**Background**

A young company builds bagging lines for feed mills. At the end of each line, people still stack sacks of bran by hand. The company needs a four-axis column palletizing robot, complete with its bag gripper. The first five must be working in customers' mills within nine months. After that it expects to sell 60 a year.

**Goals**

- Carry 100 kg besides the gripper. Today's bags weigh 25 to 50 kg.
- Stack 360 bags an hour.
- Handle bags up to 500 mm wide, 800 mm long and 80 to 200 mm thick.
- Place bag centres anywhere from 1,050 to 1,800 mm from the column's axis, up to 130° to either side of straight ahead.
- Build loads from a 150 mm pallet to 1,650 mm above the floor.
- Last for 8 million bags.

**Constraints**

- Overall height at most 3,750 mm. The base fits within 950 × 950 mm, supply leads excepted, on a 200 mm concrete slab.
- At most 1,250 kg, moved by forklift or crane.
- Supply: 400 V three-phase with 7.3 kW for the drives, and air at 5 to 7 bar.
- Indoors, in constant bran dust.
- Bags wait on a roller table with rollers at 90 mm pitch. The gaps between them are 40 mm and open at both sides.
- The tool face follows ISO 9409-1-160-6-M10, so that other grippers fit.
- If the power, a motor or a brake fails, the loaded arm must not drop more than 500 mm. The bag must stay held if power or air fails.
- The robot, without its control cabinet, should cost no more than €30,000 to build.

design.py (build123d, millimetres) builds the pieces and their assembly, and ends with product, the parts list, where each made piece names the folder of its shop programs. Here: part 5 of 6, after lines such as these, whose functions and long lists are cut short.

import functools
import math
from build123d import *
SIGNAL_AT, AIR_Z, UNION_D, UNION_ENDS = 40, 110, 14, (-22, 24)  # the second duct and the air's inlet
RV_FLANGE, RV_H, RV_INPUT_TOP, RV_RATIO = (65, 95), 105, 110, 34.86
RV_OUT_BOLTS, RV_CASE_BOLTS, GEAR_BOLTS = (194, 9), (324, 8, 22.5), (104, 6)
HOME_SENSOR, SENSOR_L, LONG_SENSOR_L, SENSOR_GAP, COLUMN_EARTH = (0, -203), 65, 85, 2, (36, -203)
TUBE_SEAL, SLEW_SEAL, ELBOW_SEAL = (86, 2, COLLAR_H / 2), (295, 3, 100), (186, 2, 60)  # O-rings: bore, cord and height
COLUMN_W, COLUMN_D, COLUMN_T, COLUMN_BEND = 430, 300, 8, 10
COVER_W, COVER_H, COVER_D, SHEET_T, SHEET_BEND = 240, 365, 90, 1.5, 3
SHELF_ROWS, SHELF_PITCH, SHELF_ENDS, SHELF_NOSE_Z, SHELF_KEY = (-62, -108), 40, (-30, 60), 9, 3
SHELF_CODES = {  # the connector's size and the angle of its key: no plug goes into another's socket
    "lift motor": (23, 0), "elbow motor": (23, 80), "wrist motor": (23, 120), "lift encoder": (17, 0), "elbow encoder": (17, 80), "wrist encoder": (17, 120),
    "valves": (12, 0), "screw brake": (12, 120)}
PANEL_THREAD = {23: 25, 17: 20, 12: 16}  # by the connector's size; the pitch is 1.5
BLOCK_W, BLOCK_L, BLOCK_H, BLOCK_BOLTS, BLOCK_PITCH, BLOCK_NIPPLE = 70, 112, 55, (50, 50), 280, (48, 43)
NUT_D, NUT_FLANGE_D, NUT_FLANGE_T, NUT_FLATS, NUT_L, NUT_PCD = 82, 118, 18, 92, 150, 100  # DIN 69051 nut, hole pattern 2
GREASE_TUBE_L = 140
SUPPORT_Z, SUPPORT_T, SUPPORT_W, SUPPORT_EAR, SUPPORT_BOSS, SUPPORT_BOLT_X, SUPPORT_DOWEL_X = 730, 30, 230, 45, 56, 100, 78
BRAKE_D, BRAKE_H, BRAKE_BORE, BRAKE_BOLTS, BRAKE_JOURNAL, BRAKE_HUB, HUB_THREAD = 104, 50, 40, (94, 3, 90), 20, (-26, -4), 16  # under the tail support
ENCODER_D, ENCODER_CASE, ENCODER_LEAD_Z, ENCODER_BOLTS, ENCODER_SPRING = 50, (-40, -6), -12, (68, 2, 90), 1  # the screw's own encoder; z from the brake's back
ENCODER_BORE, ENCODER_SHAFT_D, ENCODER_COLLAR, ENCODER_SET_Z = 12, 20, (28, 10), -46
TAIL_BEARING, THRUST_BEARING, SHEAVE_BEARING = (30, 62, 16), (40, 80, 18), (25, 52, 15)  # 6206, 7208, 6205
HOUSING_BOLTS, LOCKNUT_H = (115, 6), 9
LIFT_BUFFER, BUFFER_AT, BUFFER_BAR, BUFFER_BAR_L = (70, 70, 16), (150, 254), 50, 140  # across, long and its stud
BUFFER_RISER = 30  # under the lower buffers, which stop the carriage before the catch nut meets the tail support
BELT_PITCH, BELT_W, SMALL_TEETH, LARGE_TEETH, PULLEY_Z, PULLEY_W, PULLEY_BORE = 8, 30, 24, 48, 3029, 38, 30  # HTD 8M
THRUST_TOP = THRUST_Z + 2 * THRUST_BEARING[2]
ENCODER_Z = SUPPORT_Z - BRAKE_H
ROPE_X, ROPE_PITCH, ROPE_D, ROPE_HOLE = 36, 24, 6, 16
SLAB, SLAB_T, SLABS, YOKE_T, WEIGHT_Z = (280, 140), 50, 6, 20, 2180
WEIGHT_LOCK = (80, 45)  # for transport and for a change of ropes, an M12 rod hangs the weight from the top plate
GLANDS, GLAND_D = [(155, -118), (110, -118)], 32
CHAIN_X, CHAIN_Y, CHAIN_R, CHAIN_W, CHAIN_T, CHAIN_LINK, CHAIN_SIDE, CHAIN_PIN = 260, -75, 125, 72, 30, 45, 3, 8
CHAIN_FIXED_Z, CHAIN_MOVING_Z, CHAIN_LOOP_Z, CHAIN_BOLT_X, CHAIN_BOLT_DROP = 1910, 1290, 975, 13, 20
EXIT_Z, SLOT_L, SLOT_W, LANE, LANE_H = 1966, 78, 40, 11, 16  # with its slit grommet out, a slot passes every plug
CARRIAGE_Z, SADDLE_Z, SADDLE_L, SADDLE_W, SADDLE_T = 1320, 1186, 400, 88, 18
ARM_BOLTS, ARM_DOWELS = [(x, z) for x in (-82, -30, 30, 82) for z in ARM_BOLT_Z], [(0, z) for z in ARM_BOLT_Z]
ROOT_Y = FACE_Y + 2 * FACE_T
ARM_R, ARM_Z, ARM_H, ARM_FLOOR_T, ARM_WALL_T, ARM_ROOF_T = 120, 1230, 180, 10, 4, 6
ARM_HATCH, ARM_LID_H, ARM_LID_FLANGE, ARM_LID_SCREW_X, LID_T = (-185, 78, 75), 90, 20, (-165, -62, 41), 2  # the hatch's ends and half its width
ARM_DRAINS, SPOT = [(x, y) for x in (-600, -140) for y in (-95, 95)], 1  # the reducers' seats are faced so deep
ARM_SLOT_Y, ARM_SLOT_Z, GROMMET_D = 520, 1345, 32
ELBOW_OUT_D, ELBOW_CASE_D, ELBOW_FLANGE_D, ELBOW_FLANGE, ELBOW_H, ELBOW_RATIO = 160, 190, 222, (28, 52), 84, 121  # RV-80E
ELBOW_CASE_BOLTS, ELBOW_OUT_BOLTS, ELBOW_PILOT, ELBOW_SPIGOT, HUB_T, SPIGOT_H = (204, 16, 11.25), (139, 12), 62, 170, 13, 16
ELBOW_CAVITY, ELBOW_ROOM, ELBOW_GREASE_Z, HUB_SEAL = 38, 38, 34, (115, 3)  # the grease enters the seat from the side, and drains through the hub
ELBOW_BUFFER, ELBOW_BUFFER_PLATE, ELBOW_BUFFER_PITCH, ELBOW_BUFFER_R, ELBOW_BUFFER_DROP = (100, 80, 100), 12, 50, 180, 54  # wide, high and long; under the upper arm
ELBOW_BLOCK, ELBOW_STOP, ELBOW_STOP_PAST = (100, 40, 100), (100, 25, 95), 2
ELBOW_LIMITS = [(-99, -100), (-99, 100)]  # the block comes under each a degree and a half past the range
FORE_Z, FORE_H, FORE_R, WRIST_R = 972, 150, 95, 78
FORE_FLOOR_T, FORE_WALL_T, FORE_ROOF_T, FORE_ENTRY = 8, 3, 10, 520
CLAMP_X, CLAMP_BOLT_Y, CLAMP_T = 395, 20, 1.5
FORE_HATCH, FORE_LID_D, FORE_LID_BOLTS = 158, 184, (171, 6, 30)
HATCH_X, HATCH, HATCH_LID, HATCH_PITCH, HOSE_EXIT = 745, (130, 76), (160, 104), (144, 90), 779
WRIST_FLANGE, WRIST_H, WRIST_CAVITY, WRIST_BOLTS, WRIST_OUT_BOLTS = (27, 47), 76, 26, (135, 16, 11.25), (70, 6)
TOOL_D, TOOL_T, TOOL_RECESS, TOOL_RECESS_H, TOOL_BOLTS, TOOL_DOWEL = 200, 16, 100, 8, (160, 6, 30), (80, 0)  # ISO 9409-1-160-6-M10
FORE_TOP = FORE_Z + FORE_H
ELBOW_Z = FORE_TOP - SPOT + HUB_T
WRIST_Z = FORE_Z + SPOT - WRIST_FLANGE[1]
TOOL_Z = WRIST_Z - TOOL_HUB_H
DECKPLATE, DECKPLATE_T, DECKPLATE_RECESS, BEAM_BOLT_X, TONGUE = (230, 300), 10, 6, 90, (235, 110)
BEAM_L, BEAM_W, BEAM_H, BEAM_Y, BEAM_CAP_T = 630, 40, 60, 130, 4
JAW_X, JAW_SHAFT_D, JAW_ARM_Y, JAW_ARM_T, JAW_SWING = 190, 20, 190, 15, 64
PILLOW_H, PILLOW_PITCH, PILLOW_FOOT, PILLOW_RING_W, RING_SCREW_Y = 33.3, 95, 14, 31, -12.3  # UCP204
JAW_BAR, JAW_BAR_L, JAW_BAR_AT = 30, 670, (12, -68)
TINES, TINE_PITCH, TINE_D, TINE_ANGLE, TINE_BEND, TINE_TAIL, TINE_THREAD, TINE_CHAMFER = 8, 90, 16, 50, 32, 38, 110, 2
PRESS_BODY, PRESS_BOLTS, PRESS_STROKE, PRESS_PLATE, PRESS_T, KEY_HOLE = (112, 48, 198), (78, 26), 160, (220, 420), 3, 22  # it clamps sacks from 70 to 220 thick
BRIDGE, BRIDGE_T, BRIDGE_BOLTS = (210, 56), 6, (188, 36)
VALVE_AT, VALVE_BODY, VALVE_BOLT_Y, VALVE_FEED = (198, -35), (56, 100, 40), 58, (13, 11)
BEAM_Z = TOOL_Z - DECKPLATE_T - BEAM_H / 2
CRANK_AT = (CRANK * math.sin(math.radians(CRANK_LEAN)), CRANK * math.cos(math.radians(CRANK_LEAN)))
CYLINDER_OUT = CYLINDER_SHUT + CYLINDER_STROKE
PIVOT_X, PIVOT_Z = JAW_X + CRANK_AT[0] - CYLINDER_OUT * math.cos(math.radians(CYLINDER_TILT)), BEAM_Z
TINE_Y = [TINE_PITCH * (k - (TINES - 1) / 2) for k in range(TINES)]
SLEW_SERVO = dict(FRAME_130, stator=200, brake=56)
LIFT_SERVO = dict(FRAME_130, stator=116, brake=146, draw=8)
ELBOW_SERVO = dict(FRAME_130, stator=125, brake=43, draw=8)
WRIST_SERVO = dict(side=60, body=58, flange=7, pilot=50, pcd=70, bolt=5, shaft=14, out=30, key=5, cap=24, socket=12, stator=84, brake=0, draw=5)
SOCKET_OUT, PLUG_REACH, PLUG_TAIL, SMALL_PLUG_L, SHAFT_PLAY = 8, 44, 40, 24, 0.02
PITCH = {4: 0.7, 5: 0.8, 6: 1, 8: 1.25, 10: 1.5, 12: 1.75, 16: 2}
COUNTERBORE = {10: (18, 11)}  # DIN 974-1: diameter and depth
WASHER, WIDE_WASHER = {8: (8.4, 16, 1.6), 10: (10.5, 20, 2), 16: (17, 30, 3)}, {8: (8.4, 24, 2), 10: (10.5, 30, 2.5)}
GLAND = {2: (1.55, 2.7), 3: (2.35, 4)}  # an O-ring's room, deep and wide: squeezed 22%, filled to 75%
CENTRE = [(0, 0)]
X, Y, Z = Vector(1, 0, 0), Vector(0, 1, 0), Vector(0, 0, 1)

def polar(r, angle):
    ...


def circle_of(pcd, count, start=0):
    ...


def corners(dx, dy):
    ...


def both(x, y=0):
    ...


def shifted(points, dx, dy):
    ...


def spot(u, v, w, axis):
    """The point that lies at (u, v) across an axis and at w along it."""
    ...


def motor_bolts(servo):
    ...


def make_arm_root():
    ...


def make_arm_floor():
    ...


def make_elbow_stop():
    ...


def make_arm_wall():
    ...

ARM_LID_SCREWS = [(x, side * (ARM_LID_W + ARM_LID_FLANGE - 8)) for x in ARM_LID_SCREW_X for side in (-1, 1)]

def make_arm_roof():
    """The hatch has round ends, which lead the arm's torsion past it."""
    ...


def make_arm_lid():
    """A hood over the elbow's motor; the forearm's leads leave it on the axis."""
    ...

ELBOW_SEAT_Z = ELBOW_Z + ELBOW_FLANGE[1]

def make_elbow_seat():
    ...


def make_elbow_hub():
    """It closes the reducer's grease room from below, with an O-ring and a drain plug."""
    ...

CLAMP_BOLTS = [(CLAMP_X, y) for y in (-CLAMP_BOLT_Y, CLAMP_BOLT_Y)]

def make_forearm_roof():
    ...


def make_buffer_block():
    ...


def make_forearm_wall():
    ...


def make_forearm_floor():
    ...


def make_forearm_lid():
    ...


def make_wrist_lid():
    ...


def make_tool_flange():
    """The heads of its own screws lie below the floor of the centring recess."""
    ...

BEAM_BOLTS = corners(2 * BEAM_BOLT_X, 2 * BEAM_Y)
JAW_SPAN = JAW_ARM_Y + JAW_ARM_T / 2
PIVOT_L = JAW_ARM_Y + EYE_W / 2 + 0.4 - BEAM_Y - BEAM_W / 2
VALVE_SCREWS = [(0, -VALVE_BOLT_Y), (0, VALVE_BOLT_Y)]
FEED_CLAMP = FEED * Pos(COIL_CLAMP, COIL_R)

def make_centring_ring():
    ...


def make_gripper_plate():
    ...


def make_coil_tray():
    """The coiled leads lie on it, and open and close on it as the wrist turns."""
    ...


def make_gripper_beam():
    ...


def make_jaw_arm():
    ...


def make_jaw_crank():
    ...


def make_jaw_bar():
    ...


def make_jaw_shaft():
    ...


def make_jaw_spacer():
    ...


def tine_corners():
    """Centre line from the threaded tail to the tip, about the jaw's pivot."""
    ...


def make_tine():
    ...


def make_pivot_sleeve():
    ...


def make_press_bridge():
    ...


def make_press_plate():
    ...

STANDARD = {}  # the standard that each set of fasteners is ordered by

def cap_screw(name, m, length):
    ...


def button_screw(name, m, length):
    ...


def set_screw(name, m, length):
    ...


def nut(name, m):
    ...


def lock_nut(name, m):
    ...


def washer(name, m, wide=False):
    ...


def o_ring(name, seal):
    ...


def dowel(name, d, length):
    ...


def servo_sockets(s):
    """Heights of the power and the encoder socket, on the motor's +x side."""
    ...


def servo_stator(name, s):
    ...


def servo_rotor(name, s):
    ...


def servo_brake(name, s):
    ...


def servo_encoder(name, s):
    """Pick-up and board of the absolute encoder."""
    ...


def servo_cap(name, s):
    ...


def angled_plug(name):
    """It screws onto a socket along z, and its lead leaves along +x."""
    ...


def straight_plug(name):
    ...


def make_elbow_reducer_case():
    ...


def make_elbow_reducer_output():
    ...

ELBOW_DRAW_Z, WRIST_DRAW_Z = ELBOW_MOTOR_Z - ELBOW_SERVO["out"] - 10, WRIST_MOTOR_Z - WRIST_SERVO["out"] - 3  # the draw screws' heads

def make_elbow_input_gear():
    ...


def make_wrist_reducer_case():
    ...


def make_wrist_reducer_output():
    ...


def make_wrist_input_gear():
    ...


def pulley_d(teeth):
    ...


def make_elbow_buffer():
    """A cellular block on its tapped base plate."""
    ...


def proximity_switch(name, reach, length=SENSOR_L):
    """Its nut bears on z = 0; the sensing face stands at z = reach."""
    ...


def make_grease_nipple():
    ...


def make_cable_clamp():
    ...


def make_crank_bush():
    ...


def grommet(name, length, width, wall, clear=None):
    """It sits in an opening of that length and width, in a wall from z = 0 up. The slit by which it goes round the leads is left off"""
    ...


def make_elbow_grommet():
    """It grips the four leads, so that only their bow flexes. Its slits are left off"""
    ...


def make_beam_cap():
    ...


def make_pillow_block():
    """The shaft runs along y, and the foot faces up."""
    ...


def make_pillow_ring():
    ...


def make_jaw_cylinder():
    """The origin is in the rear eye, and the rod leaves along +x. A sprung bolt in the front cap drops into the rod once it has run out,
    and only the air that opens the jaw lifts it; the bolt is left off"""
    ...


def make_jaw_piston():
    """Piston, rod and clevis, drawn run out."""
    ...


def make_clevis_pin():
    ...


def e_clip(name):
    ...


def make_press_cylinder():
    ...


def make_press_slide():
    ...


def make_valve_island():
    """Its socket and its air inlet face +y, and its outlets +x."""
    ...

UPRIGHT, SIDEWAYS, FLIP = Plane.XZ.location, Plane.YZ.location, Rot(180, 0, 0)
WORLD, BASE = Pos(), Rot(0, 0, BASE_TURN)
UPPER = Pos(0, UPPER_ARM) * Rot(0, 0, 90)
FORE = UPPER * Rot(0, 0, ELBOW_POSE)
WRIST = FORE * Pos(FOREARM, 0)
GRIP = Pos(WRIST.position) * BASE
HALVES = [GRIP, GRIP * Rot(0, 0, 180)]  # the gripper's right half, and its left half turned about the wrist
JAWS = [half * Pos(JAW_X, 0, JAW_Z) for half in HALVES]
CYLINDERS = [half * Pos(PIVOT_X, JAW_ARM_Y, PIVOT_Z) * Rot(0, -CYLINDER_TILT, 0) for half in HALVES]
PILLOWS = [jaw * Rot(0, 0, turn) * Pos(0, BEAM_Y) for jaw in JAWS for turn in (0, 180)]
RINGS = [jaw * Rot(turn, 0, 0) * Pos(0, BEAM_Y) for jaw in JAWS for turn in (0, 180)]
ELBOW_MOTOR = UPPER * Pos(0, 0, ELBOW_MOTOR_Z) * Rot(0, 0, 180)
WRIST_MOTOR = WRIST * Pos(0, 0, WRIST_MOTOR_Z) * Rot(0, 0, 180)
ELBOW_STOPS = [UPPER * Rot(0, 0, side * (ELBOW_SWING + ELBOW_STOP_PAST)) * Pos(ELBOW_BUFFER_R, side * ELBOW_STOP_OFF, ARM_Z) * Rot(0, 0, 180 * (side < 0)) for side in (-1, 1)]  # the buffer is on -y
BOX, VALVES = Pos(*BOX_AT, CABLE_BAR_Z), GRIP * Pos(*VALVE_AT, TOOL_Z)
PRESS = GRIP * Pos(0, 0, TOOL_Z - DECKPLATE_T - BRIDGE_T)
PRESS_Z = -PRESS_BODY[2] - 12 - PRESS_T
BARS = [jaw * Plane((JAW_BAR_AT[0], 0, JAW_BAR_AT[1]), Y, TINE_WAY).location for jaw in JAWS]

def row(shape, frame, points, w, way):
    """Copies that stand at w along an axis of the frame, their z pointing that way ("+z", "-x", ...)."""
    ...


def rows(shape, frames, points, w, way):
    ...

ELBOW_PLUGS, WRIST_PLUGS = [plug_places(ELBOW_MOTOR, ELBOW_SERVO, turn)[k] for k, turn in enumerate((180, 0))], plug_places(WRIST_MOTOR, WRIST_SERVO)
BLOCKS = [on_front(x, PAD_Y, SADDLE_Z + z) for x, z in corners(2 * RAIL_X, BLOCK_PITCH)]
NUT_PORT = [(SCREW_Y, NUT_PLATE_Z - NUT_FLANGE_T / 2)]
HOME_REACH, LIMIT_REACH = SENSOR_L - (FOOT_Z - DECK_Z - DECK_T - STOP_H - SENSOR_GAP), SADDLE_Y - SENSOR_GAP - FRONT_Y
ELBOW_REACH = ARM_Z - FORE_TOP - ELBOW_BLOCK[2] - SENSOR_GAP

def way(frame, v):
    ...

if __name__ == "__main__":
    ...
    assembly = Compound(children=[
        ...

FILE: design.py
        Pos(0, ROOT_Y, CARRIAGE_Z) * UPRIGHT * make_arm_root(),  # Arm root-1
        *row(cap_screw("Arm screw", 12, 35), Pos(0, 0, CARRIAGE_Z), ARM_BOLTS, ROOT_Y, "+y"),  # Arm screw
        UPPER * Pos(0, 0, ARM_Z) * make_arm_floor(),  # Arm floor-1
        *[place * make_elbow_stop() for place in ELBOW_STOPS],  # Elbow stop
        *rows(make_elbow_buffer(), ELBOW_STOPS, [(0, -ELBOW_BUFFER_DROP)], -ELBOW_STOP[1] / 2, "-y"),  # Elbow buffer
        *rows(cap_screw("Buffer screw", 10, 35), ELBOW_STOPS, both(ELBOW_BUFFER_PITCH / 2, -ELBOW_BUFFER_DROP), ELBOW_STOP[1] / 2, "+y"),  # Buffer screw
        *row(proximity_switch("Elbow limit switch", ELBOW_REACH), UPPER, ELBOW_LIMITS, ARM_Z, "-z"),  # Elbow limit switch
        UPPER * Pos(0, 0, ARM_Z + ARM_FLOOR_T) * make_arm_wall(),  # Arm wall-1
        UPPER * Pos(0, 0, ARM_Z + ARM_H - ARM_ROOF_T) * make_arm_roof(),  # Arm roof-1
        UPPER * Pos(0, 0, ARM_Z + ARM_H) * make_arm_lid(),  # Arm lid-1
        *row(button_screw("Arm lid screw", 5, 8), UPPER, ARM_LID_SCREWS, ARM_Z + ARM_H + LID_T, "+z"),  # Arm lid screw
        Pos(ARM_R - ARM_WALL_T, ARM_SLOT_Y, ARM_SLOT_Z) * SIDEWAYS * grommet("Arm grommet", SLOT_L, SLOT_W, ARM_WALL_T, LANE_H),  # Arm grommet-1
        UPPER * Pos(0, 0, ARM_Z + ARM_H + ARM_LID_H - LID_T) * make_elbow_grommet(),  # Elbow grommet-1
        UPPER * Pos(0, 0, ELBOW_SEAT_Z) * make_elbow_seat(),  # Elbow seat-1
        UPPER * Pos(0, 0, ELBOW_Z) * make_elbow_reducer_case(),  # Elbow reducer case-1
        FORE * Pos(0, 0, ELBOW_Z) * make_elbow_reducer_output(),  # Elbow reducer output-1
        UPPER * Pos(0, 0, ELBOW_Z) * Rot(0, 0, 180) * make_elbow_input_gear(),  # Elbow input gear-1
        *row(cap_screw("Elbow draw screw", 8, 25), UPPER, CENTRE, ELBOW_DRAW_Z, "-z"),  # Elbow draw screw
        UPPER * Pos(0, 0, ELBOW_Z + ELBOW_SEAL[2]) * o_ring("Elbow seal", ELBOW_SEAL),  # Elbow seal-1
        *row(make_grease_nipple(), UPPER, [(0, ELBOW_SEAT_Z + ELBOW_GREASE_Z)], ELBOW_FLANGE_D / 2, "+x"),  # Grease nipple
        *rows(make_grease_nipple(), BLOCKS, [BLOCK_NIPPLE], BLOCK_W / 2 - 1, "+y"),  # Grease nipple
        *row(make_grease_nipple(), WORLD, NUT_PORT, NUT_FLANGE_D / 2 + GREASE_TUBE_L, "+x"),  # Grease nipple
        *row(cap_screw("Elbow case screw", 8, 80), UPPER, circle_of(*ELBOW_CASE_BOLTS), ELBOW_Z + ELBOW_FLANGE[0], "-z"),  # Elbow case screw
        ELBOW_MOTOR * servo_stator("Elbow stator", ELBOW_SERVO),  # Elbow stator-1
        ELBOW_MOTOR * servo_rotor("Elbow rotor", ELBOW_SERVO),  # Elbow rotor-1
        ELBOW_MOTOR * servo_brake("Elbow brake", ELBOW_SERVO),  # Elbow brake-1
        ELBOW_MOTOR * servo_encoder("Elbow encoder", ELBOW_SERVO),  # Elbow encoder-1
        ELBOW_MOTOR * servo_cap("Elbow encoder cap", ELBOW_SERVO),  # Elbow encoder cap-1
        *row(cap_screw("Elbow motor screw", 8, 25), ELBOW_MOTOR, motor_bolts(ELBOW_SERVO), ELBOW_SERVO["flange"], "+z"),  # Elbow motor screw
        ELBOW_PLUGS[0] * angled_plug("Elbow power plug"),  # Elbow power plug-1
        ELBOW_PLUGS[1] * angled_plug("Elbow encoder plug"),  # Elbow encoder plug-1

        FORE * Pos(0, 0, FORE_TOP - SPOT) * make_elbow_hub(),  # Elbow hub-1
        FORE * Pos(0, 0, ELBOW_Z - GLAND[HUB_SEAL[1]][0] / 2) * o_ring("Hub seal", (*HUB_SEAL, 0)),  # Hub seal-1
        *row(cap_screw("Drain plug", 10, 16), FORE, CENTRE, FORE_TOP - SPOT - 8, "-z"),  # Drain plug
        *row(cap_screw("Elbow output screw", 10, 40), FORE, circle_of(*ELBOW_OUT_BOLTS), FORE_TOP - FORE_ROOF_T, "-z"),  # Elbow output screw
        FORE * Pos(0, 0, FORE_TOP - FORE_ROOF_T) * make_forearm_roof(),  # Forearm roof-1
        FORE * Pos(ELBOW_BUFFER_R, 0, FORE_TOP) * make_buffer_block(),  # Buffer block-1
        FORE * Pos(0, 0, FORE_Z + FORE_FLOOR_T) * make_forearm_wall(),  # Forearm wall-1
        FORE * Pos(0, 0, FORE_Z) * make_forearm_floor(),  # Forearm floor-1
        FORE * Pos(0, 0, FORE_Z - LID_T) * make_forearm_lid(),  # Forearm lid-1
        FORE * Pos(HATCH_X, 0, FORE_Z - LID_T) * make_wrist_lid(),  # Wrist lid-1
        *row(button_screw("Forearm lid screw", 4, 8), FORE, circle_of(*FORE_LID_BOLTS) + shifted(corners(*HATCH_PITCH), HATCH_X, 0), FORE_Z - LID_T, "-z"),  # Forearm lid screw
        FORE * Pos(FORE_ENTRY, 0, FORE_TOP - FORE_ROOF_T) * grommet("Forearm grommet", GROMMET_D, GROMMET_D, FORE_ROOF_T),  # Forearm grommet-1
        FORE * Pos(CLAMP_X, 0, FORE_TOP) * make_cable_clamp(),  # Cable clamp-1
        *row(button_screw("Clamp screw", 5, 10), FORE, CLAMP_BOLTS, FORE_TOP + CLAMP_T, "+z"),  # Clamp screw
        FORE * Pos(HOSE_EXIT, 0, FORE_Z - LID_T) * grommet("Wrist grommet", GROMMET_D, GROMMET_D, LID_T),  # Wrist grommet-1
        WRIST * Pos(0, 0, WRIST_Z) * make_wrist_reducer_case(),  # Wrist reducer case-1
        GRIP * Pos(0, 0, WRIST_Z) * make_wrist_reducer_output(),  # Wrist reducer output-1
        WRIST * Pos(0, 0, WRIST_Z) * Rot(0, 0, 180) * make_wrist_input_gear(),  # Wrist input gear-1
        *row(cap_screw("Wrist draw screw", 5, 12), WRIST, CENTRE, WRIST_DRAW_Z, "-z"),  # Wrist draw screw
        *row(cap_screw("Wrist case screw", 6, 30), WRIST, circle_of(*WRIST_BOLTS), WRIST_Z + WRIST_FLANGE[0], "-z"),  # Wrist case screw
        WRIST_MOTOR * servo_stator("Wrist stator", WRIST_SERVO),  # Wrist stator-1
        WRIST_MOTOR * servo_rotor("Wrist rotor", WRIST_SERVO),  # Wrist rotor-1
        WRIST_MOTOR * servo_encoder("Wrist encoder", WRIST_SERVO),  # Wrist encoder-1
        WRIST_MOTOR * servo_cap("Wrist encoder cap", WRIST_SERVO),  # Wrist encoder cap-1
        *row(cap_screw("Wrist motor screw", 5, 16), WRIST_MOTOR, motor_bolts(WRIST_SERVO), WRIST_SERVO["flange"], "+z"),  # Wrist motor screw
        WRIST_PLUGS[0] * straight_plug("Wrist power plug"),  # Wrist power plug-1
        WRIST_PLUGS[1] * straight_plug("Wrist encoder plug"),  # Wrist encoder plug-1
        GRIP * Pos(0, 0, TOOL_Z) * make_tool_flange(),  # Tool flange-1
        *row(cap_screw("Flange screw", 10, 25), GRIP, circle_of(*WRIST_OUT_BOLTS), TOOL_Z + TOOL_RECESS_H + COUNTERBORE[10][1], "-z"),  # Flange screw

        *row(dowel("Tool dowel", 10, 20), GRIP, [TOOL_DOWEL], TOOL_Z - 8, "+z"),  # Tool dowel
        GRIP * Pos(0, 0, TOOL_Z - DECKPLATE_RECESS) * make_centring_ring(),  # Centring ring-1
        GRIP * Pos(0, 0, TOOL_Z - DECKPLATE_T) * make_gripper_plate(),  # Gripper plate-1
        *row(washer("Tool washer", 10), GRIP, circle_of(*TOOL_BOLTS), TOOL_Z - DECKPLATE_T, "-z"),  # Tool washer
        *row(cap_screw("Tool screw", 10, 25), GRIP, circle_of(*TOOL_BOLTS), TOOL_Z - DECKPLATE_T - WASHER[10][2], "-z"),  # Tool screw
        *[half * Pos(0, BEAM_Y, BEAM_Z) * make_gripper_beam() for half in HALVES],  # Gripper beam
        *rows(make_beam_cap(), HALVES, both(BEAM_Y, BEAM_Z), BEAM_L / 2, "+x"),  # Beam cap
        GRIP * Pos(0, 0, TOOL_Z) * make_coil_tray(),  # Coil tray-1
        *row(washer("Plate washer", 8), GRIP, BEAM_BOLTS, TOOL_Z + LID_T, "+z"),  # Plate washer
        *row(cap_screw("Beam screw", 8, 90), GRIP, BEAM_BOLTS, TOOL_Z + LID_T + WASHER[8][2], "+z"),  # Beam screw
        *row(washer("Beam washer", 8, True), GRIP, BEAM_BOLTS, BEAM_Z - BEAM_H / 2, "-z"),  # Beam washer
        *row(lock_nut("Beam nut", 8), GRIP, BEAM_BOLTS, BEAM_Z - BEAM_H / 2 - WIDE_WASHER[8][2], "-z"),  # Beam nut
        *[pillow * make_pillow_block() for pillow in PILLOWS],  # Pillow block
        *[ring * make_pillow_ring() for ring in RINGS],  # Pillow ring
        *rows(set_screw("Ring screw", 5, 6), RINGS, [(RING_SCREW_Y, 0)], JAW_SHAFT_D / 2 + 6, "+x"),  # Ring screw
        *rows(washer("Pillow washer", 10, True), PILLOWS, both(PILLOW_PITCH / 2), PILLOW_H + BEAM_H, "+z"),  # Pillow washer
        *rows(cap_screw("Pillow screw", 10, 95), PILLOWS, both(PILLOW_PITCH / 2), PILLOW_H + BEAM_H + WIDE_WASHER[10][2], "+z"),  # Pillow screw
        *rows(washer("Slot washer", 10), PILLOWS, both(PILLOW_PITCH / 2), PILLOW_H - PILLOW_FOOT, "-z"),  # Slot washer
        *rows(lock_nut("Pillow nut", 10), PILLOWS, both(PILLOW_PITCH / 2), PILLOW_H - PILLOW_FOOT - WASHER[10][2], "-z"),  # Pillow nut
        *[jaw * UPRIGHT * make_jaw_shaft() for jaw in JAWS],  # Jaw shaft
        *rows(make_jaw_spacer(), PILLOWS, CENTRE, PILLOW_RING_W / 2, "+y"),  # Jaw spacer
        *[jaw * Pos(0, JAW_SPAN) * UPRIGHT * make_jaw_crank() for jaw in JAWS],  # Jaw crank
        *rows(make_crank_bush(), JAWS, [CRANK_AT], JAW_SPAN, "-y"),  # Crank bush
        *[jaw * Pos(0, JAW_ARM_T - JAW_SPAN) * UPRIGHT * make_jaw_arm() for jaw in JAWS],  # Jaw arm
        *rows(washer("Shaft washer", 8, True), PILLOWS, CENTRE, JAW_SPAN - BEAM_Y, "+y"),  # Shaft washer
        *rows(cap_screw("Shaft screw", 8, 20), PILLOWS, CENTRE, JAW_SPAN - BEAM_Y + WIDE_WASHER[8][2], "+y"),  # Shaft screw
        *[bar * make_jaw_bar() for bar in BARS],  # Jaw bar
        *[jaw * Pos(0, y) * UPRIGHT * make_tine() for jaw in JAWS for y in TINE_Y],  # Tine
        *rows(nut("Outer tine nut", TINE_D), BARS, [(y, 0) for y in TINE_Y], JAW_BAR / 2, "+z"),  # Outer tine nut
        *rows(lock_nut("Inner tine nut", TINE_D), BARS, [(y, 0) for y in TINE_Y], -JAW_BAR / 2, "-z"),  # Inner tine nut
        *[cylinder * make_jaw_cylinder() for cylinder in CYLINDERS],  # Jaw cylinder
        *[cylinder * make_jaw_piston() for cylinder in CYLINDERS],  # Jaw piston
        *rows(make_clevis_pin(), CYLINDERS, [(CYLINDER_OUT, 0)], 16, "+y"),  # Clevis pin
        *rows(e_clip("Clevis clip"), CYLINDERS, [(CYLINDER_OUT, 0)], -16.12, "-y"),  # Clevis clip
        *rows(make_pivot_sleeve(), HALVES, [(PIVOT_X, PIVOT_Z)], BEAM_Y + BEAM_W / 2, "+y"),  # Pivot sleeve
        *rows(washer("Pivot washer", 10), HALVES, [(PIVOT_X, PIVOT_Z)], BEAM_Y + BEAM_W / 2 + PIVOT_L, "+y"),  # Pivot washer
        *rows(cap_screw("Pivot screw", 10, 110), HALVES, [(PIVOT_X, PIVOT_Z)], BEAM_Y + BEAM_W / 2 + PIVOT_L + WASHER[10][2], "+y"),  # Pivot screw
        *rows(washer("Back washer", 10, True), HALVES, [(PIVOT_X, PIVOT_Z)], BEAM_Y - BEAM_W / 2, "-y"),  # Back washer
        *rows(lock_nut("Pivot nut", 10), HALVES, [(PIVOT_X, PIVOT_Z)], BEAM_Y - BEAM_W / 2 - WIDE_WASHER[10][2], "-y"),  # Pivot nut
        PRESS * make_press_bridge(),  # Press bridge-1
        *row(cap_screw("Bridge screw", 6, 14), PRESS, corners(*BRIDGE_BOLTS), 0, "-z"),  # Bridge screw
        PRESS * make_press_cylinder(),  # Press cylinder-1

        PRESS * make_press_slide(),  # Press slide-1
        *row(button_screw("Press cylinder screw", 6, 16), PRESS, corners(*PRESS_BOLTS), BRIDGE_T, "+z"),  # Press cylinder screw
        PRESS * Pos(0, 0, PRESS_Z) * make_press_plate(),  # Press plate-1
        *row(button_screw("Press plate screw", 6, 12), PRESS, corners(*PRESS_BOLTS), PRESS_Z, "-z"),  # Press plate screw
        VALVES * make_valve_island(),  # Valve island-1
        *row(straight_plug("Valve plug"), VALVES, [VALVE_FEED], VALVE_BODY[1] / 2, "+y"),  # Valve plug
        *row(cap_screw("Valve screw", 5, 12), VALVES, VALVE_SCREWS, 4, "+z"),  # Valve screw
        GRIP * FEED_CLAMP * Pos(0, 0, TOOL_Z) * make_cable_clamp(),  # Cable clamp-2
        *row(button_screw("Clamp screw", 5, 10), GRIP * FEED_CLAMP, shifted(CLAMP_BOLTS, -CLAMP_X, 0), TOOL_Z + CLAMP_T, "+z"),  # Clamp screw
    ])

    labels = [child.label for child in assembly.children]

    def every(*names):
        """All copies of pieces; a name with a number is that one copy."""
        return [copy for n in names for copy in ([n] if n[-1].isdigit() else [f"{n}-{k + 1}" for k in range(labels.count(n))])]

    def half(k, *names):
        """The right (0) or the left (1) half of the gripper's copies."""
        return [copy for n in names for copy in every(n)[k * labels.count(n) // 2:(k + 1) * labels.count(n) // 2]]

    def made(material, finish, *names, **more):
        return {n: {"folder": n.lower().replace(" ", "_"), "material": material, "finish": finish, **more} for n in names}

    def bought(what, finish, material, grams, *threads):
        return {"bought": what, "finish": finish, "material": material, "grams": grams, **({"threads": [t for group in threads for t in group]} if threads else {})}

    def tapped(m, a, b, points=CENTRE, axis="z", male=False, pitch=None):
        return [{"male": male, "d": m, "pitch": pitch or PITCH[m], "from": spot(u, v, a, axis), "to": spot(u, v, b, axis)} for u, v in points]

    def servo(joint, what, s, grams):
        power, signal = [tapped(s["socket"], s["body"] / 2 + 1 + SOCKET_OUT, s["body"] / 2 + 1, [(0, z)], "x", True, 1) for z in servo_sockets(s)]
        plug = lambda insert: bought(f"keyed M{s['socket']} servo {insert}", "black plastic", "zinc", 110 if s["socket"] > 12 else 10, tapped(s["socket"], 0, SOCKET_OUT + 2, pitch=1))
        return {f"{joint} stator": bought(what, "#3c3f41 paint" if s["brake"] else "black paint", "steel", grams[0], *[power] * (not s["brake"])),
                f"{joint} rotor": bought(what, "steel", "steel", grams[1], *[tapped(s["draw"], -s["out"], 2.5 * s["draw"] - s["out"])] if "draw" in s else []),
                f"{joint} encoder": bought(what, "green plastic", "FR4", 40),
                f"{joint} encoder cap": bought(what, "black paint", "aluminium", grams[2], signal),
                **({f"{joint} brake": bought(what, "black paint", "steel", grams[3], power)} if s["brake"] else {}),
                f"{joint} power plug": plug("power plug 630 V, " + ("6 poles" if s["brake"] else "S-coded")), f"{joint} encoder plug": plug("signal plug, 12 poles")}

    def shelf_pair(name):
        d, code = SHELF_CODES[name]
        socket_grams, plug_grams = {23: (80, 110), 17: (45, 65), 12: (25, 30)}[d]
        insert = {"valves": "30 V, 12 poles, A-coded", "screw brake": "63 V 12 A, 4 poles, T-coded"}.get(name) or f"{'630 V 30 A, 6' if d == 23 else '60 V, 9'} poles, keyed at {code} degrees"
        return {f"{name.capitalize()} shelf socket": bought(f"rear-mounted M{d} panel socket {insert}", "nickel", "zinc", socket_grams, tapped(PANEL_THREAD[d], SHELF_NOSE_Z, 0, male=True, pitch=1.5),
                                                            tapped(d, SHELF_NOSE_Z + SOCKET_OUT, SHELF_NOSE_Z, male=True, pitch=1)),
                f"{name.capitalize()} shelf plug": bought(f"M{d} plug {insert}", "nickel", "zinc", plug_grams, tapped(d, 0, SOCKET_OUT + 2, pitch=1))}

    def motor(joint):
        return every(*[f"{joint} {n}" for n in ("stator", "rotor", "brake", "encoder", "encoder cap")])

    def joined(how, first, *others):
        return [[copy, first, how] for copy in every(*others)]

    def put(names, heading, travel, **more):
        return {"put": every(*names.split(", ")) if isinstance(names, str) else names, "from": list(heading), "travel": travel, **more}

    def led(names, *moves):
        return {"put": every(*names.split(", ")) if isinstance(names, str) else names, "path": [list(move) for move in moves]}

    def by_hand_hole(name, x):
        """Up into the column's shelf from below."""
        return led(name, -Z * 70, -X * (x or 1), Y * COLUMN_D * 1.5)

    def first(names):
        return {"put": every(*names.split(", ")) if isinstance(names, str) else names}

    def group(name, *steps):
        return {"group": name, "steps": list(steps)}

    def fit(name, heading, travel):
        return {"put": ["@" + name], "from": list(heading), "travel": travel}

    def hinge(name, on, moves, place, axis=Z, **more):
        return {"name": name, "type": "hinge", "on": on, "moves": moves, "at": list(place), "axis": list(axis), **more}

    def slide(name, on, moves, place, axis, span):
        return {"name": name, "type": "slide", "on": on, "moves": moves, "at": list(place), "axis": list(axis), "range": span}

    def jaw_steps(k):
        side, out, along, tine = SIDES[k], way(JAWS[k], X), way(JAWS[k], Y), way(BARS[k], Z)
        pillows = [[f"Pillow block-{2 * k + n}", f"Pillow ring-{2 * k + n}"] for n in (1, 2)]
        ends = lambda name, travel: [put([half(k, name)[n]], along * (1 - 2 * n), travel) for n in (0, 1)]
        return [
            group(f"{side} jaw", first(half(k, "Jaw bar")), put(half(k, "Jaw crank"), along, 170), put(half(k, "Jaw arm"), -along, 170)),
            group(f"{side} comb", {"put": [f"@{side} jaw"]}, put(half(k, "Crank bush"), along, 20),
                  *[step for n, name in enumerate(half(k, "Tine")) for step in (
                      group(name.lower(), first([name]), put([half(k, "Outer tine nut")[n]], -tine, 70)), fit(name.lower(), tine, 55))],
                  put(half(k, "Inner tine nut"), -tine, 25)),
            put(pillows[0], -Z, 40), put(pillows[1], -Z, 40), put(half(k, "Pillow washer"), Z, 10), put(half(k, "Pillow screw"), Z, 100),
            put(half(k, "Slot washer"), -Z, 25), put(half(k, "Pillow nut"), -Z, 20),
            put(half(k, "Jaw spacer"), -Z, 40), fit(f"{side} comb", -Z, 150), put(half(k, "Jaw shaft"), along, 2 * JAW_SPAN + 10),
            *ends("Shaft washer", 10), *ends("Shaft screw", 25), put(half(k, "Ring screw"), out, 130),
            group(f"{side} cylinder", first(half(k, "Jaw cylinder", "Jaw piston")), put(half(k, "Pivot sleeve"), -along, 40)), fit(f"{side} cylinder", Z, 120),
            put(half(k, "Pivot washer"), along, 10), put(half(k, "Pivot screw"), along, 115), *[led(half(k, name), -along * 25, -out * 200) for name in ("Back washer", "Pivot nut")],
            put(half(k, "Clevis pin"), along, 40), put(half(k, "Clevis clip"), -out, 20)]

    S235, S355, DC01, C45, ALUMINIUM = "mild steel S235", "structural steel S355", "steel DC01", "steel C45", "aluminium 6061-T6"
    GREY, BLACK, ORANGE = "#8c9ca4 paint", "#111213 paint", "#e07a10 paint"
    SIDES = ("right", "left")
    SLEW_UNIT, ELBOW_UNIT = "hollow cycloidal reducer RV-200C, 34.86:1, with main bearings and seal", "cycloidal reducer RV-80E, 121:1, with main bearings and seal"
    WRIST_UNIT, BALL_SCREW = "cycloidal reducer RV-20E, 81:1, with main bearings, sealed and greased, with motor flange", "ball screw 50 x 40 with machined ends, a DIN 69051 nut with wipers and a flanged steel catch nut with 1 mm of play in the thread"
    RAIL, CYLINDER = "profile rail guide HG35 with sealed blocks", "air cylinder ISO 15552 63 x 100 with end-position lock of 2000 N at the rod's end, spherical eye, clevis, flow-control elbows, piloted non-return valve with hand vent in the rear port, and reed switch 24 V"
    PRESS_UNIT, PILLOW, CONNECTOR = "guided air cylinder 32 x 160 with flow controls", "pillow block bearing UCP204", "heavy-duty modular connector 16B, 500 V, with four modules and coding pins"
    TAIL, THRUST, IDLER = "ball bearing 6206-2RS", "angular contact ball bearing 7208-2RS", "ball bearing 6205-2RS"
    BRAKE, SWITCH = "spring-applied holding brake 25 N m, 24 V 20 W, with keyed hub", "inductive proximity switch M12 24 V with lock nut and M12 plug"
    LIFT_UNIT = "servo motor 400 V 3.1 kW, 15 N m at 2000 rpm, 24 V spring brake of 20 N m, 23-bit multi-turn encoder, PTC thermal protector"
    SCREW_ENCODER = "incremental encoder 50 with hollow shaft 12 and stator coupling, 24 V HTL, 100 pulses"
    SHELF_SOCKETS, SHELF_PLUGS = [[f"{name.capitalize()} shelf {end}" for name in SHELF_CODES] for end in ("socket", "plug")]
    TAIL_END = tine_corners()[0]
    CARRIAGE = every("Rail block", "Ball nut", "Catch nut", "Nut screw", "Rope terminal-3", "Rope terminal-4", "Upper rope nut", "Lower rope nut", "Saddle", "Saddle screw", "Carriage cheek", "Nut plate",
                     "Carriage face", "Arm dowel", "Striker", "Grease tube", *[f"Grease nipple-{k}" for k in range(3, 8)])

    product = {
        "name": "Column palletizing robot",
        "yearly": 60,
        "pieces": {
            **made(S235, BLACK, "Base plate", "Fork pocket", "Drum", "Drum rim", "Base rib", "Deck", "Cable duct", "Socket plate", "Gear ring", "Turntable", "Column foot",
                   "Weight slab", "Drum cover"),
            **made(S355, BLACK, "Stop lug", "Slew stop"),
            **made("foam", "black rubber", "Stop buffer"),  # cellular polyurethane elastomer, 650 kg/m3
            **made(S235, BLACK, "Weight yoke", threads=tapped(12, YOKE_T, 0, both(ROPE_PITCH / 2) + [WEIGHT_LOCK])),
            **made(S235, GREY, "Column shell", "Column front", "Rail pad", "Support pad", "Top bar", "Gusset", "Lifting lug", "Top plate", "Drip tray", "Stool bar", "Motor plate", "Tail support",
                   "Chain bracket", "Lug rib", "Cable bar", "Buffer bar", "Top ledge", "Twist tube", "Tube stay"),
            **made(S355, GREY, "Saddle", "Carriage cheek", "Nut plate", "Carriage face", "Arm root", "Arm floor", "Arm wall", "Arm roof", "Forearm roof", "Forearm wall", "Forearm floor",
                   "Striker", "Elbow stop", "Buffer block"),
            **made(DC01, GREY, "Side shroud", "Middle shroud", "Chain trough", "Belt guard", "Stool cover", "Arm lid", "Forearm lid", "Wrist lid", "Shroud strap"),
            **made(DC01, ORANGE, "Motor cover", "Trough cap"),
            **made(S235, "#b4b8c0 paint", "Sheave foot", "Sheave cheek", "Sheave hood"),
            **made(S235, "#a8282c paint", "Jaw arm", "Jaw crank", "Jaw bar"),
            **made(S235, "zinc steel", "Press bridge", "Axle cap", "Pulley cap"),
            **made(S235, "zinc steel", "Buffer riser", threads=tapped(12, 0, -LIFT_BUFFER[2], male=True) + tapped(12, BUFFER_RISER, BUFFER_RISER - LIFT_BUFFER[2] - 2)),
            **made(C45, "blackened steel", "Cable tube", "Thrust housing", "Thrust cap", "Elbow hub", "Centring ring"),
            **made(C45, "zinc steel", "Sheave axle", "Sheave spacer", "Sheave sleeve", "Tool flange", "Jaw shaft", "Jaw spacer", "Pivot sleeve"),
            **made(C45, "steel", "Guide rod"),
            **made("alloy steel 42CrMo4", "steel", "Centre gear", "Slew pinion"),
            **made(ALUMINIUM, "aluminium", "Elbow seat", "Gripper plate", "Sheave"),
            **made("aluminium 6063-T6", "aluminium", "Gripper beam"),
            **made("aluminium 5052-H32", "aluminium", "Press plate", "Rating plate", "Zero pointer", "Coil tray"),
            **made("aluminium 5052-H32", "#d6bf1e paint", "Warning plate"),
            **made("acetal (POM)", "white plastic", "Guide bush"),
            **made("stainless steel 304", "stainless steel", "Tine", threads=[{"male": True, "d": TINE_D, "pitch": PITCH[TINE_D], "from": list(TAIL_END), "to": list(TAIL_END + Vector(polar(TINE_THREAD, TINE_ANGLE - 90)))}]),
            **STANDARD,
            **servo("Slew", "servo motor 400 V 2.3 kW, 15 N m at 1500 rpm, 24 V spring brake of 20 N m, shaft seal, 23-bit multi-turn encoder, PTC thermal protector", SLEW_SERVO, (9200, 3300, 250, 2200)),
            **servo("Lift", LIFT_UNIT, LIFT_SERVO, (7000, 3400, 250, 5200)), "Motor label": bought(LIFT_UNIT, "white paint", "aluminium", 1),
            **servo("Elbow", "servo motor 400 V 1.5 kW, 7.16 N m at 2000 rpm, top speed 3000 rpm, 24 V spring brake of 10 N m, shaft seal, 23-bit multi-turn encoder, PTC thermal protector", ELBOW_SERVO, (5000, 2000, 250, 1500)),
            **servo("Wrist", "servo motor 400 V 400 W, 1.27 N m at 3000 rpm, shaft seal, 23-bit multi-turn encoder, PTC thermal protector", WRIST_SERVO, (850, 330, 50)),
            "Slew reducer carrier": bought(SLEW_UNIT, "steel", "steel", 34000, tapped(16, 0, 34, circle_of(*RV_OUT_BOLTS))),
            "Slew reducer case": bought(SLEW_UNIT, "blackened steel", "steel", 18600),
            "Slew reducer input": bought(SLEW_UNIT, "steel", "steel", 3000, tapped(6, RV_INPUT_TOP, RV_INPUT_TOP - 14, circle_of(*GEAR_BOLTS))),
            "Elbow reducer case": bought(ELBOW_UNIT, "blackened steel", "steel", 4700),
            "Elbow reducer output": bought(ELBOW_UNIT, "steel", "steel", 8000, tapped(10, 0, 23, circle_of(*ELBOW_OUT_BOLTS))),
            "Elbow input gear": bought(ELBOW_UNIT, "steel", "steel", 550),
            "Wrist reducer case": bought(WRIST_UNIT, "steel", "steel", 3100, tapped(5, WRIST_H, WRIST_H - 12, motor_bolts(WRIST_SERVO))),
            "Wrist reducer output": bought(WRIST_UNIT, "steel", "steel", 2700, tapped(10, 0, 19, circle_of(*WRIST_OUT_BOLTS))),
            "Wrist input gear": bought(WRIST_UNIT, "steel", "steel", 140),
            "Lift rail": bought(RAIL, "steel", "steel", 15100),
            "Rail block": bought(RAIL, "steel", "steel", 1450, tapped(8, BLOCK_H, BLOCK_H - 15, corners(*BLOCK_BOLTS)), tapped(6, BLOCK_W / 2 - 1, BLOCK_W / 2 - 8, [BLOCK_NIPPLE], "y")),
            "Ball screw": bought(BALL_SCREW, "steel", "steel", 32600, tapped(THRUST_BEARING[0], THRUST_TOP + LOCKNUT_H + 2, THRUST_TOP - 2, male=True, pitch=1.5),
                                 tapped(HUB_THREAD, ENCODER_Z, SUPPORT_Z + BRAKE_HUB[0], male=True)),
            "Catch nut": bought(BALL_SCREW, "steel", "steel", 1240),
            "Ball nut": bought(BALL_SCREW, "steel", "steel", 4200, tapped(6, NUT_FLANGE_D / 2, NUT_FLANGE_D / 2 - 8, [(0, -NUT_FLANGE_T / 2)], "x")),
            "Grease tube": bought("grease nipple extension M6 x 140", "zinc steel", "steel", 85, tapped(6, 0, -6, male=True), tapped(6, GREASE_TUBE_L, GREASE_TUBE_L - 8)),
            "Screw brake": bought(BRAKE, "blackened steel", "steel", 2300, tapped(4, -BRAKE_H, 10 - BRAKE_H, circle_of(*ENCODER_BOLTS))), "Screw brake hub": bought(BRAKE, "steel", "steel", 300),
            "Screw encoder": bought(SCREW_ENCODER, "aluminium", "aluminium", 170),
            "Screw encoder shaft": bought(SCREW_ENCODER, "steel", "steel", 90, tapped(4, ENCODER_COLLAR[0] / 2, ENCODER_BORE / 2, [(0, ENCODER_SET_Z)], "y")),
            "Locknut": bought("self-locking shaft nut KM8 M40x1.5", "steel", "steel", 85, tapped(THRUST_BEARING[0], 0, LOCKNUT_H, pitch=1.5)),
            "Tail circlip": bought("circlip DIN 471 30 x 1.5", "blackened steel", "spring steel", 4) | {"flexible": True},
            "Tail bearing inner": bought(TAIL, "steel", "steel", 70), "Tail bearing outer": bought(TAIL, "steel", "steel", 130),
            "Thrust bearing inner": bought(THRUST, "steel", "steel", 130), "Thrust bearing outer": bought(THRUST, "steel", "steel", 240),
            "Sheave bearing inner": bought(IDLER, "steel", "steel", 45), "Sheave bearing outer": bought(IDLER, "steel", "steel", 85),
            "Motor pulley": bought("timing pulley HTD 24-8M-30, bore 22 with keyway", "blackened steel", "steel", 680, tapped(6, -pulley_d(SMALL_TEETH) / 2 + 4, -LIFT_SERVO["shaft"] / 2, [(0, PULLEY_W / 2)], "x")),
            "Screw pulley": bought("timing pulley HTD 48-8M-30, bore 30 with keyway", "aluminium", "aluminium", 1050, tapped(6, -pulley_d(LARGE_TEETH) / 2 + 4, -PULLEY_BORE / 2, [(0, PULLEY_W / 2)], "x")),
            "Lift belt": bought("timing belt HTD 608-8M-30 with steel cords", "black rubber", "rubber", 110),
            "Lift buffer": bought("cellular polyurethane buffer 70 x 70 with M12 stud, 250 J", "black rubber", "rubber", 260, tapped(12, 0, -LIFT_BUFFER[2], male=True)),
            "Elbow buffer": bought("cellular polyurethane buffer 100 x 80 x 100 on a tapped aluminium plate, 900 J", "black rubber", "rubber", 700,  # the loaded forearm at full speed has 560 J
                                   tapped(10, 0, ELBOW_BUFFER_PLATE, both(ELBOW_BUFFER_PITCH / 2))),
            "Anchor": bought("wedge anchor M16 x 150", "zinc steel", "steel", 66, tapped(16, 42, 0, male=True)),
            "Grease nipple": bought("grease nipple DIN 71412 A M6", "zinc steel", "steel", 3, tapped(6, 0, -5.5, male=True)),
            "Earth lug": bought("ring terminal M6 for 6 mm2 with toothed washer", "tin", "copper", 5),
            "Cable clamp": bought("saddle clamp 20 with rubber liner", "zinc steel", "steel", 16),
            "Crank bush": bought("oil-filled sintered bronze bush 16 x 20 x 15", "bronze", "sintered bronze", 12),
            "Shaft seal": bought("radial shaft seal 70 x 90 x 10", "black rubber", "rubber NBR", 40),
            **{n: bought(SWITCH, "nickel", "brass", 40, tapped(12, 0, reach - length, male=True, pitch=1))
               for n, reach, length in (("Home switch", HOME_REACH, SENSOR_L), ("Slew limit switch", HOME_REACH, SENSOR_L), ("Limit switch", LIMIT_REACH, LONG_SENSOR_L),
                                        ("Elbow limit switch", ELBOW_REACH, SENSOR_L))},
            "Switch box": bought("passive M12 distributor box 24 V, 8 two-channel ports and a trunk plug", "black plastic", "PA6", 260),
            **{n: entry for name in SHELF_CODES for n, entry in shelf_pair(name).items()},
            "Valve plug": bought("keyed M12 plug, 12 poles", "black plastic", "zinc", 10, tapped(12, 0, SOCKET_OUT + 2, pitch=1)),
            "Air union": bought("push-in bulkhead union for 8 mm hose", "nickel", "brass", 45, tapped(UNION_D, 0, UNION_ENDS[0], male=True, pitch=1)),
            **{n: bought("slit rubber cable entry 66 for 13 leads", "black rubber", "rubber", 55) for n in ("Lead grip", "Deck grip")},
            "Lead grommet": bought("slit rubber grommet 16 x 8", "black rubber", "rubber", 2),
            "Service plug": bought("blind rubber grommet 32", "black rubber", "rubber", 6),
            "Rope terminal": bought("swaged stud terminal M12 for 6 mm wire rope", "stainless steel", "stainless steel", 95, tapped(12, 18, -36, male=True)),
            "Cover pillar": bought("hexagon pillar M6 x 90, male and female", "zinc steel", "steel", 60, tapped(6, 0, -COLUMN_T, male=True), tapped(6, COVER_D, COVER_D - 14)),
            "Cable gland": bought("split cable gland M32x1.5 with insert for 4 to 12 mm", "black plastic", "PA6", 35, tapped(GLAND_D, 0, -12, male=True, pitch=1.5)),
            **{n: bought("slit oblong rubber grommet 78 x 40", "black rubber", "rubber", 22) for n in ("Column grommet", "Arm grommet")},
            **{n: bought("slit rubber grommet 32 x 24", "black rubber", "rubber", 5) for n in ("Forearm grommet", "Wrist grommet")},
            "Elbow grommet": bought("slit rubber cable entry 32 for 4 leads", "black rubber", "rubber", 6),
            "Chain end link": bought("cable drag chain 16 x 66, R125, 35 links of 45 with snap-open crossbars, and two open ends with strain relief and brass inserts",
                                     "black plastic", "PA6", 30,  # the mass of one end
                                     tapped(5, CHAIN_T / 2, LANE_H / 2, both(CHAIN_BOLT_X, -CHAIN_BOLT_DROP), "y")),
            "Base socket": bought("socket of a " + CONNECTOR, "dark grey paint", "aluminium", 350),
            "Base plug": bought("plug of a " + CONNECTOR, "dark grey paint", "aluminium", 400),
            "Beam cap": bought("end cap for slotted profile 40 x 60", "black plastic", "PA6", 14),
            "Pillow block": bought(PILLOW, "dark grey paint", "cast iron", 560),
            "Pillow ring": bought(PILLOW, "steel", "steel", 100, tapped(5, 16.5, JAW_SHAFT_D / 2, [(RING_SCREW_Y, 0)], "x")),
            "Jaw cylinder": bought(CYLINDER, "aluminium", "aluminium", 2510),
            "Jaw piston": bought(CYLINDER, "steel", "steel", 1050),
            "Clevis pin": bought("clevis pin 16 x 37 with clip groove", "zinc steel", "steel", 65),
            "Press cylinder": bought(PRESS_UNIT, "aluminium", "aluminium", 2200, tapped(6, 0, -13, corners(*PRESS_BOLTS))),
            "Press slide": bought(PRESS_UNIT, "steel", "steel", 1370, tapped(6, -PRESS_BODY[2] - 12, -PRESS_BODY[2] - 2, corners(*PRESS_BOLTS))),
            "Valve island": bought("valve island with two bistable 5/2 solenoid valves 24 V 1 W, inlet non-return valve, silencers, pressure switch and sensor inputs", "light grey plastic", "aluminium", 450,
                                   tapped(12, VALVE_BODY[1] / 2 + SOCKET_OUT, VALVE_BODY[1] / 2, [VALVE_FEED], "y", True, 1)),
        },
        "bodies": {
            "base": every("Base plate"),
            "column": every("Slew reducer case", "Gear ring", "Turntable", "Case screw", "Shaft seal", "Stop lug", "Stop screw", "Home switch", "Slew stator", "Slew encoder",
                            "Slew brake", "Slew limit switch", "Zero pointer", "Pointer screw", "Buffer riser", "Buffer bar", "Top ledge", "Top dowel", "Twist tube", "Tube stay", "Lead grip", "Lead grommet",
                            *SHELF_SOCKETS, *SHELF_PLUGS, "Air union-2", "Switch box", "Box screw", "Service plug", "Shroud strap", "Strap nut", "Strap screw",
                            "Support dowel", "Screw encoder", "Encoder screw", "Motor label", "Hood screw",
                            "Slew seal", "Grease nipple-1", "Relief plug-1", "Earth lug-2", "Column earth screw", "Lug rib", "Cable bar", "Tray nut", "Stool washer",
                            "Slew encoder cap", "Slew motor screw", "Slew power plug", "Slew encoder plug", "Foot dowel", "Column foot", "Foot screw", "Column shell", "Column front", "Rail pad", "Support pad", "Top bar",
                            "Gusset", "Lifting lug", "Top plate", "Top screw", "Cover pillar", "Motor cover", "Cover screw", "Rating plate", "Warning plate", "Drip tray", "Tray screw",
                            "Side shroud", "Middle shroud", "Right shroud screw", "Left shroud screw", "Front shroud screw", "Chain trough", "Trough screw", "Trough cap", "Trough cap screw",
                            "Column grommet", "Chain end link-1", "Chain anchor screw", "Cable gland", "Limit switch", "Lift rail", "Rail screw", "Tail bearing outer", "Tail support", "Support screw",
                            "Screw brake", "Brake screw", "Lift buffer", "Thrust housing", "Thrust bearing outer", "Thrust cap", "Housing screw", "Lift belt", "Stool bar", "Motor plate", "Stool screw", "Lift stator",
                            "Lift brake", "Lift encoder", "Lift encoder cap", "Lift motor screw", "Lift power plug", "Lift encoder plug", "Belt guard", "Guard screw", "Stool cover", "Stool cover screw", "Sheave foot",
                            "Sheave cheek", "Sheave hood", "Stand screw", "Sheave bearing inner", "Sheave sleeve", "Sheave spacer", "Sheave axle", "Axle cap", "Axle screw", "Guide rod", "Guide screw"),
            "centre gear": every("Slew reducer input", "Centre gear", "Gear screw"),
            "slew rotor": every("Slew rotor", "Slew pinion", "Pinion screw"),
            "lift screw": every("Ball screw", "Tail bearing inner", "Tail circlip", "Thrust bearing inner", "Locknut", "Screw pulley", "Screw pulley screw", "Screw brake hub", "Hub washer", "Hub nut",
                                "Screw encoder shaft", "Encoder set screw"),
            "lift rotor": every("Lift rotor", "Motor pulley", "Motor pulley screw", "Pulley cap", "Lift draw screw"),
            "sheave": every("Sheave", "Sheave bearing outer"),
            "counterweight": every("Weight yoke", "Weight slab", "Guide bush", "Tie rod", "Lower tie nut", "Upper tie nut", "Rope terminal-1", "Rope terminal-2", "Weight rope nut"),
            "carriage": CARRIAGE + every("Chain bracket", "Bracket screw", "Chain end link-2", "Chain end screw", "Arm root", "Arm screw", "Arm floor", "Arm wall", "Arm roof", "Arm lid",
                                         "Arm lid screw", "Arm grommet", "Elbow grommet", "Elbow seat", "Elbow reducer case", "Elbow case screw", "Elbow stator", "Elbow encoder",
                                         "Elbow encoder cap", "Elbow motor screw", "Elbow power plug", "Elbow encoder plug", "Elbow seal", "Elbow brake", "Elbow stop", "Grease nipple-2",
                                         "Elbow buffer", "Buffer screw", "Elbow limit switch"),
            "elbow rotor": every("Elbow rotor", "Elbow input gear", "Elbow draw screw"),
            "forearm": every("Elbow reducer output", "Elbow hub", "Elbow output screw", "Forearm roof", "Forearm wall", "Forearm floor", "Forearm lid", "Wrist lid", "Forearm lid screw",
                             "Forearm grommet", "Wrist grommet", "Wrist reducer case", "Wrist case screw", "Wrist stator", "Wrist encoder", "Wrist encoder cap",
                             "Wrist motor screw", "Wrist power plug", "Wrist encoder plug", "Cable clamp-1", "Clamp screw-1", "Clamp screw-2", "Hub seal", "Drain plug-2", "Buffer block"),
            "wrist rotor": every("Wrist rotor", "Wrist input gear", "Wrist draw screw"),
            "gripper": every("Wrist reducer output", "Tool flange", "Flange screw", "Tool dowel", "Centring ring", "Gripper plate", "Tool screw", "Gripper beam", "Beam screw", "Beam nut", "Pillow block",
                             "Pillow screw", "Pillow nut", "Pivot sleeve", "Pivot washer", "Pivot screw", "Pivot nut", "Press bridge", "Bridge screw", "Press cylinder", "Press cylinder screw",
                             "Valve island", "Valve screw", "Tool washer", "Plate washer", "Beam washer", "Pillow washer", "Slot washer", "Back washer",
                             "Beam cap", "Coil tray", "Valve plug", "Cable clamp-2", "Clamp screw-3", "Clamp screw-4"),
            **{f"{side} jaw": half(k, "Pillow ring", "Ring screw", "Jaw shaft", "Jaw spacer", "Jaw crank", "Jaw arm", "Shaft washer", "Shaft screw", "Jaw bar", "Tine", "Outer tine nut",
                                   "Inner tine nut", "Crank bush") for k, side in enumerate(SIDES)},
            **{f"{side} cylinder": half(k, "Jaw cylinder") for k, side in enumerate(SIDES)},
            **{f"{side} piston": half(k, "Jaw piston", "Clevis pin", "Clevis clip") for k, side in enumerate(SIDES)},
            "press": every("Press slide", "Press plate", "Press plate screw"),
        },
        # Screws without a lock nut are set with thread locker, which also seals those that open into a grease room.
        # The faces that close the grease rooms from above, under the turntable and the motors' flanges, and the deck's seat round the drain, take liquid gasket.
        "joins": [
            # MIG fillet and corner welds
            *joined("weld", "Base plate-1", "Drum", "Fork pocket", "Base rib"), *joined("weld", "Drum-1", "Base rib", "Deck", "Drum rim", "Slew stop", "Cable duct"),
            *joined("weld", "Deck-1", "Base rib", "Slew stop"), *[[f"Socket plate-{k}", f"Cable duct-{k}", "weld"] for k in (1, 2)],
            *joined("weld", "Column foot-1", "Column shell", "Column front", "Gusset", "Buffer bar"), *joined("weld", "Column shell-1", "Column front", "Top bar", "Gusset", "Lifting lug", "Lug rib", "Cable bar", "Tube stay"),
            *joined("weld", "Column front-1", "Rail pad", "Support pad", "Buffer bar", "Top ledge"), *joined("weld", "Twist tube-1", "Tube stay"),
            *joined("weld", "Sheave foot-1", "Sheave cheek"),
            *joined("weld", "Nut plate-1", "Carriage cheek"), *joined("weld", "Carriage face-1", "Carriage cheek"),
            *joined("weld", "Carriage cheek-1", "Saddle-1", "Striker-1", "Striker-2"), *joined("weld", "Carriage cheek-2", "Saddle-2", "Striker-3", "Striker-4"),
            *joined("weld", "Saddle-1", "Striker-1", "Striker-2"), *joined("weld", "Saddle-2", "Striker-3", "Striker-4"),
            *joined("weld", "Arm floor-1", "Elbow stop"), *joined("weld", "Forearm roof-1", "Buffer block"),
            *joined("weld", "Arm wall-1", "Arm floor", "Arm roof"), *joined("weld", "Arm root-1", "Arm floor", "Arm wall", "Arm roof"),
            *joined("weld", "Forearm wall-1", "Forearm floor", "Forearm roof"),
            *[[f"{n}-{k}", f"Jaw bar-{k}", "weld"] for n in ("Jaw arm", "Jaw crank") for k in (1, 2)],
            *joined("press", "Turntable-1", "Foot dowel", "Shaft seal"), *joined("press", "Carriage face-1", "Arm dowel"), *joined("press", "Tool flange-1", "Tool dowel"),
            *[[f"Top dowel-{k}", f"Top bar-{k}", "press"] for k in (1, 2)], *joined("press", "Tail support-1", "Support dowel"),
            *joined("press", "Deck-1", "Deck grip"), *joined("press", "Twist tube-1", "Lead grip"), *joined("press", "Arm lid-1", "Elbow grommet"), *joined("press", "Shroud strap-1", "Strap nut"),
            *joined("press", "Ball screw-1", "Tail bearing inner", "Thrust bearing inner"),
            *joined("press", "Sheave-1", "Sheave bearing outer"),
            *joined("press", "Weight yoke-1", "Guide bush-1", "Guide bush-2"), *joined("press", "Weight yoke-2", "Guide bush-3", "Guide bush-4"),
            *joined("press", "Drip tray-1", "Tray nut"), *[[f"Crank bush-{k}", f"Jaw crank-{k}", "press"] for k in (1, 2)],
            *joined("press", "Gripper beam-1", "Beam cap-2", "Beam cap-3"), *joined("press", "Gripper beam-2", "Beam cap-1", "Beam cap-4"),
            *[[f"Base plug-{k}", f"Base socket-{k}", "snap"] for k in (1, 2)],  # a locking lever holds the plug's hood
            *joined("snap", "Ball screw-1", "Tail circlip"),
            *[[f"Clevis clip-{k}", f"Clevis pin-{k}", "snap"] for k in (1, 2)],
            *joined("glue", "Column shell-1", "Rating plate", "Warning plate"),
            *joined("glue", "Slew stop-1", "Stop buffer"),  # on masked faces; the blow only presses the bond
        ],
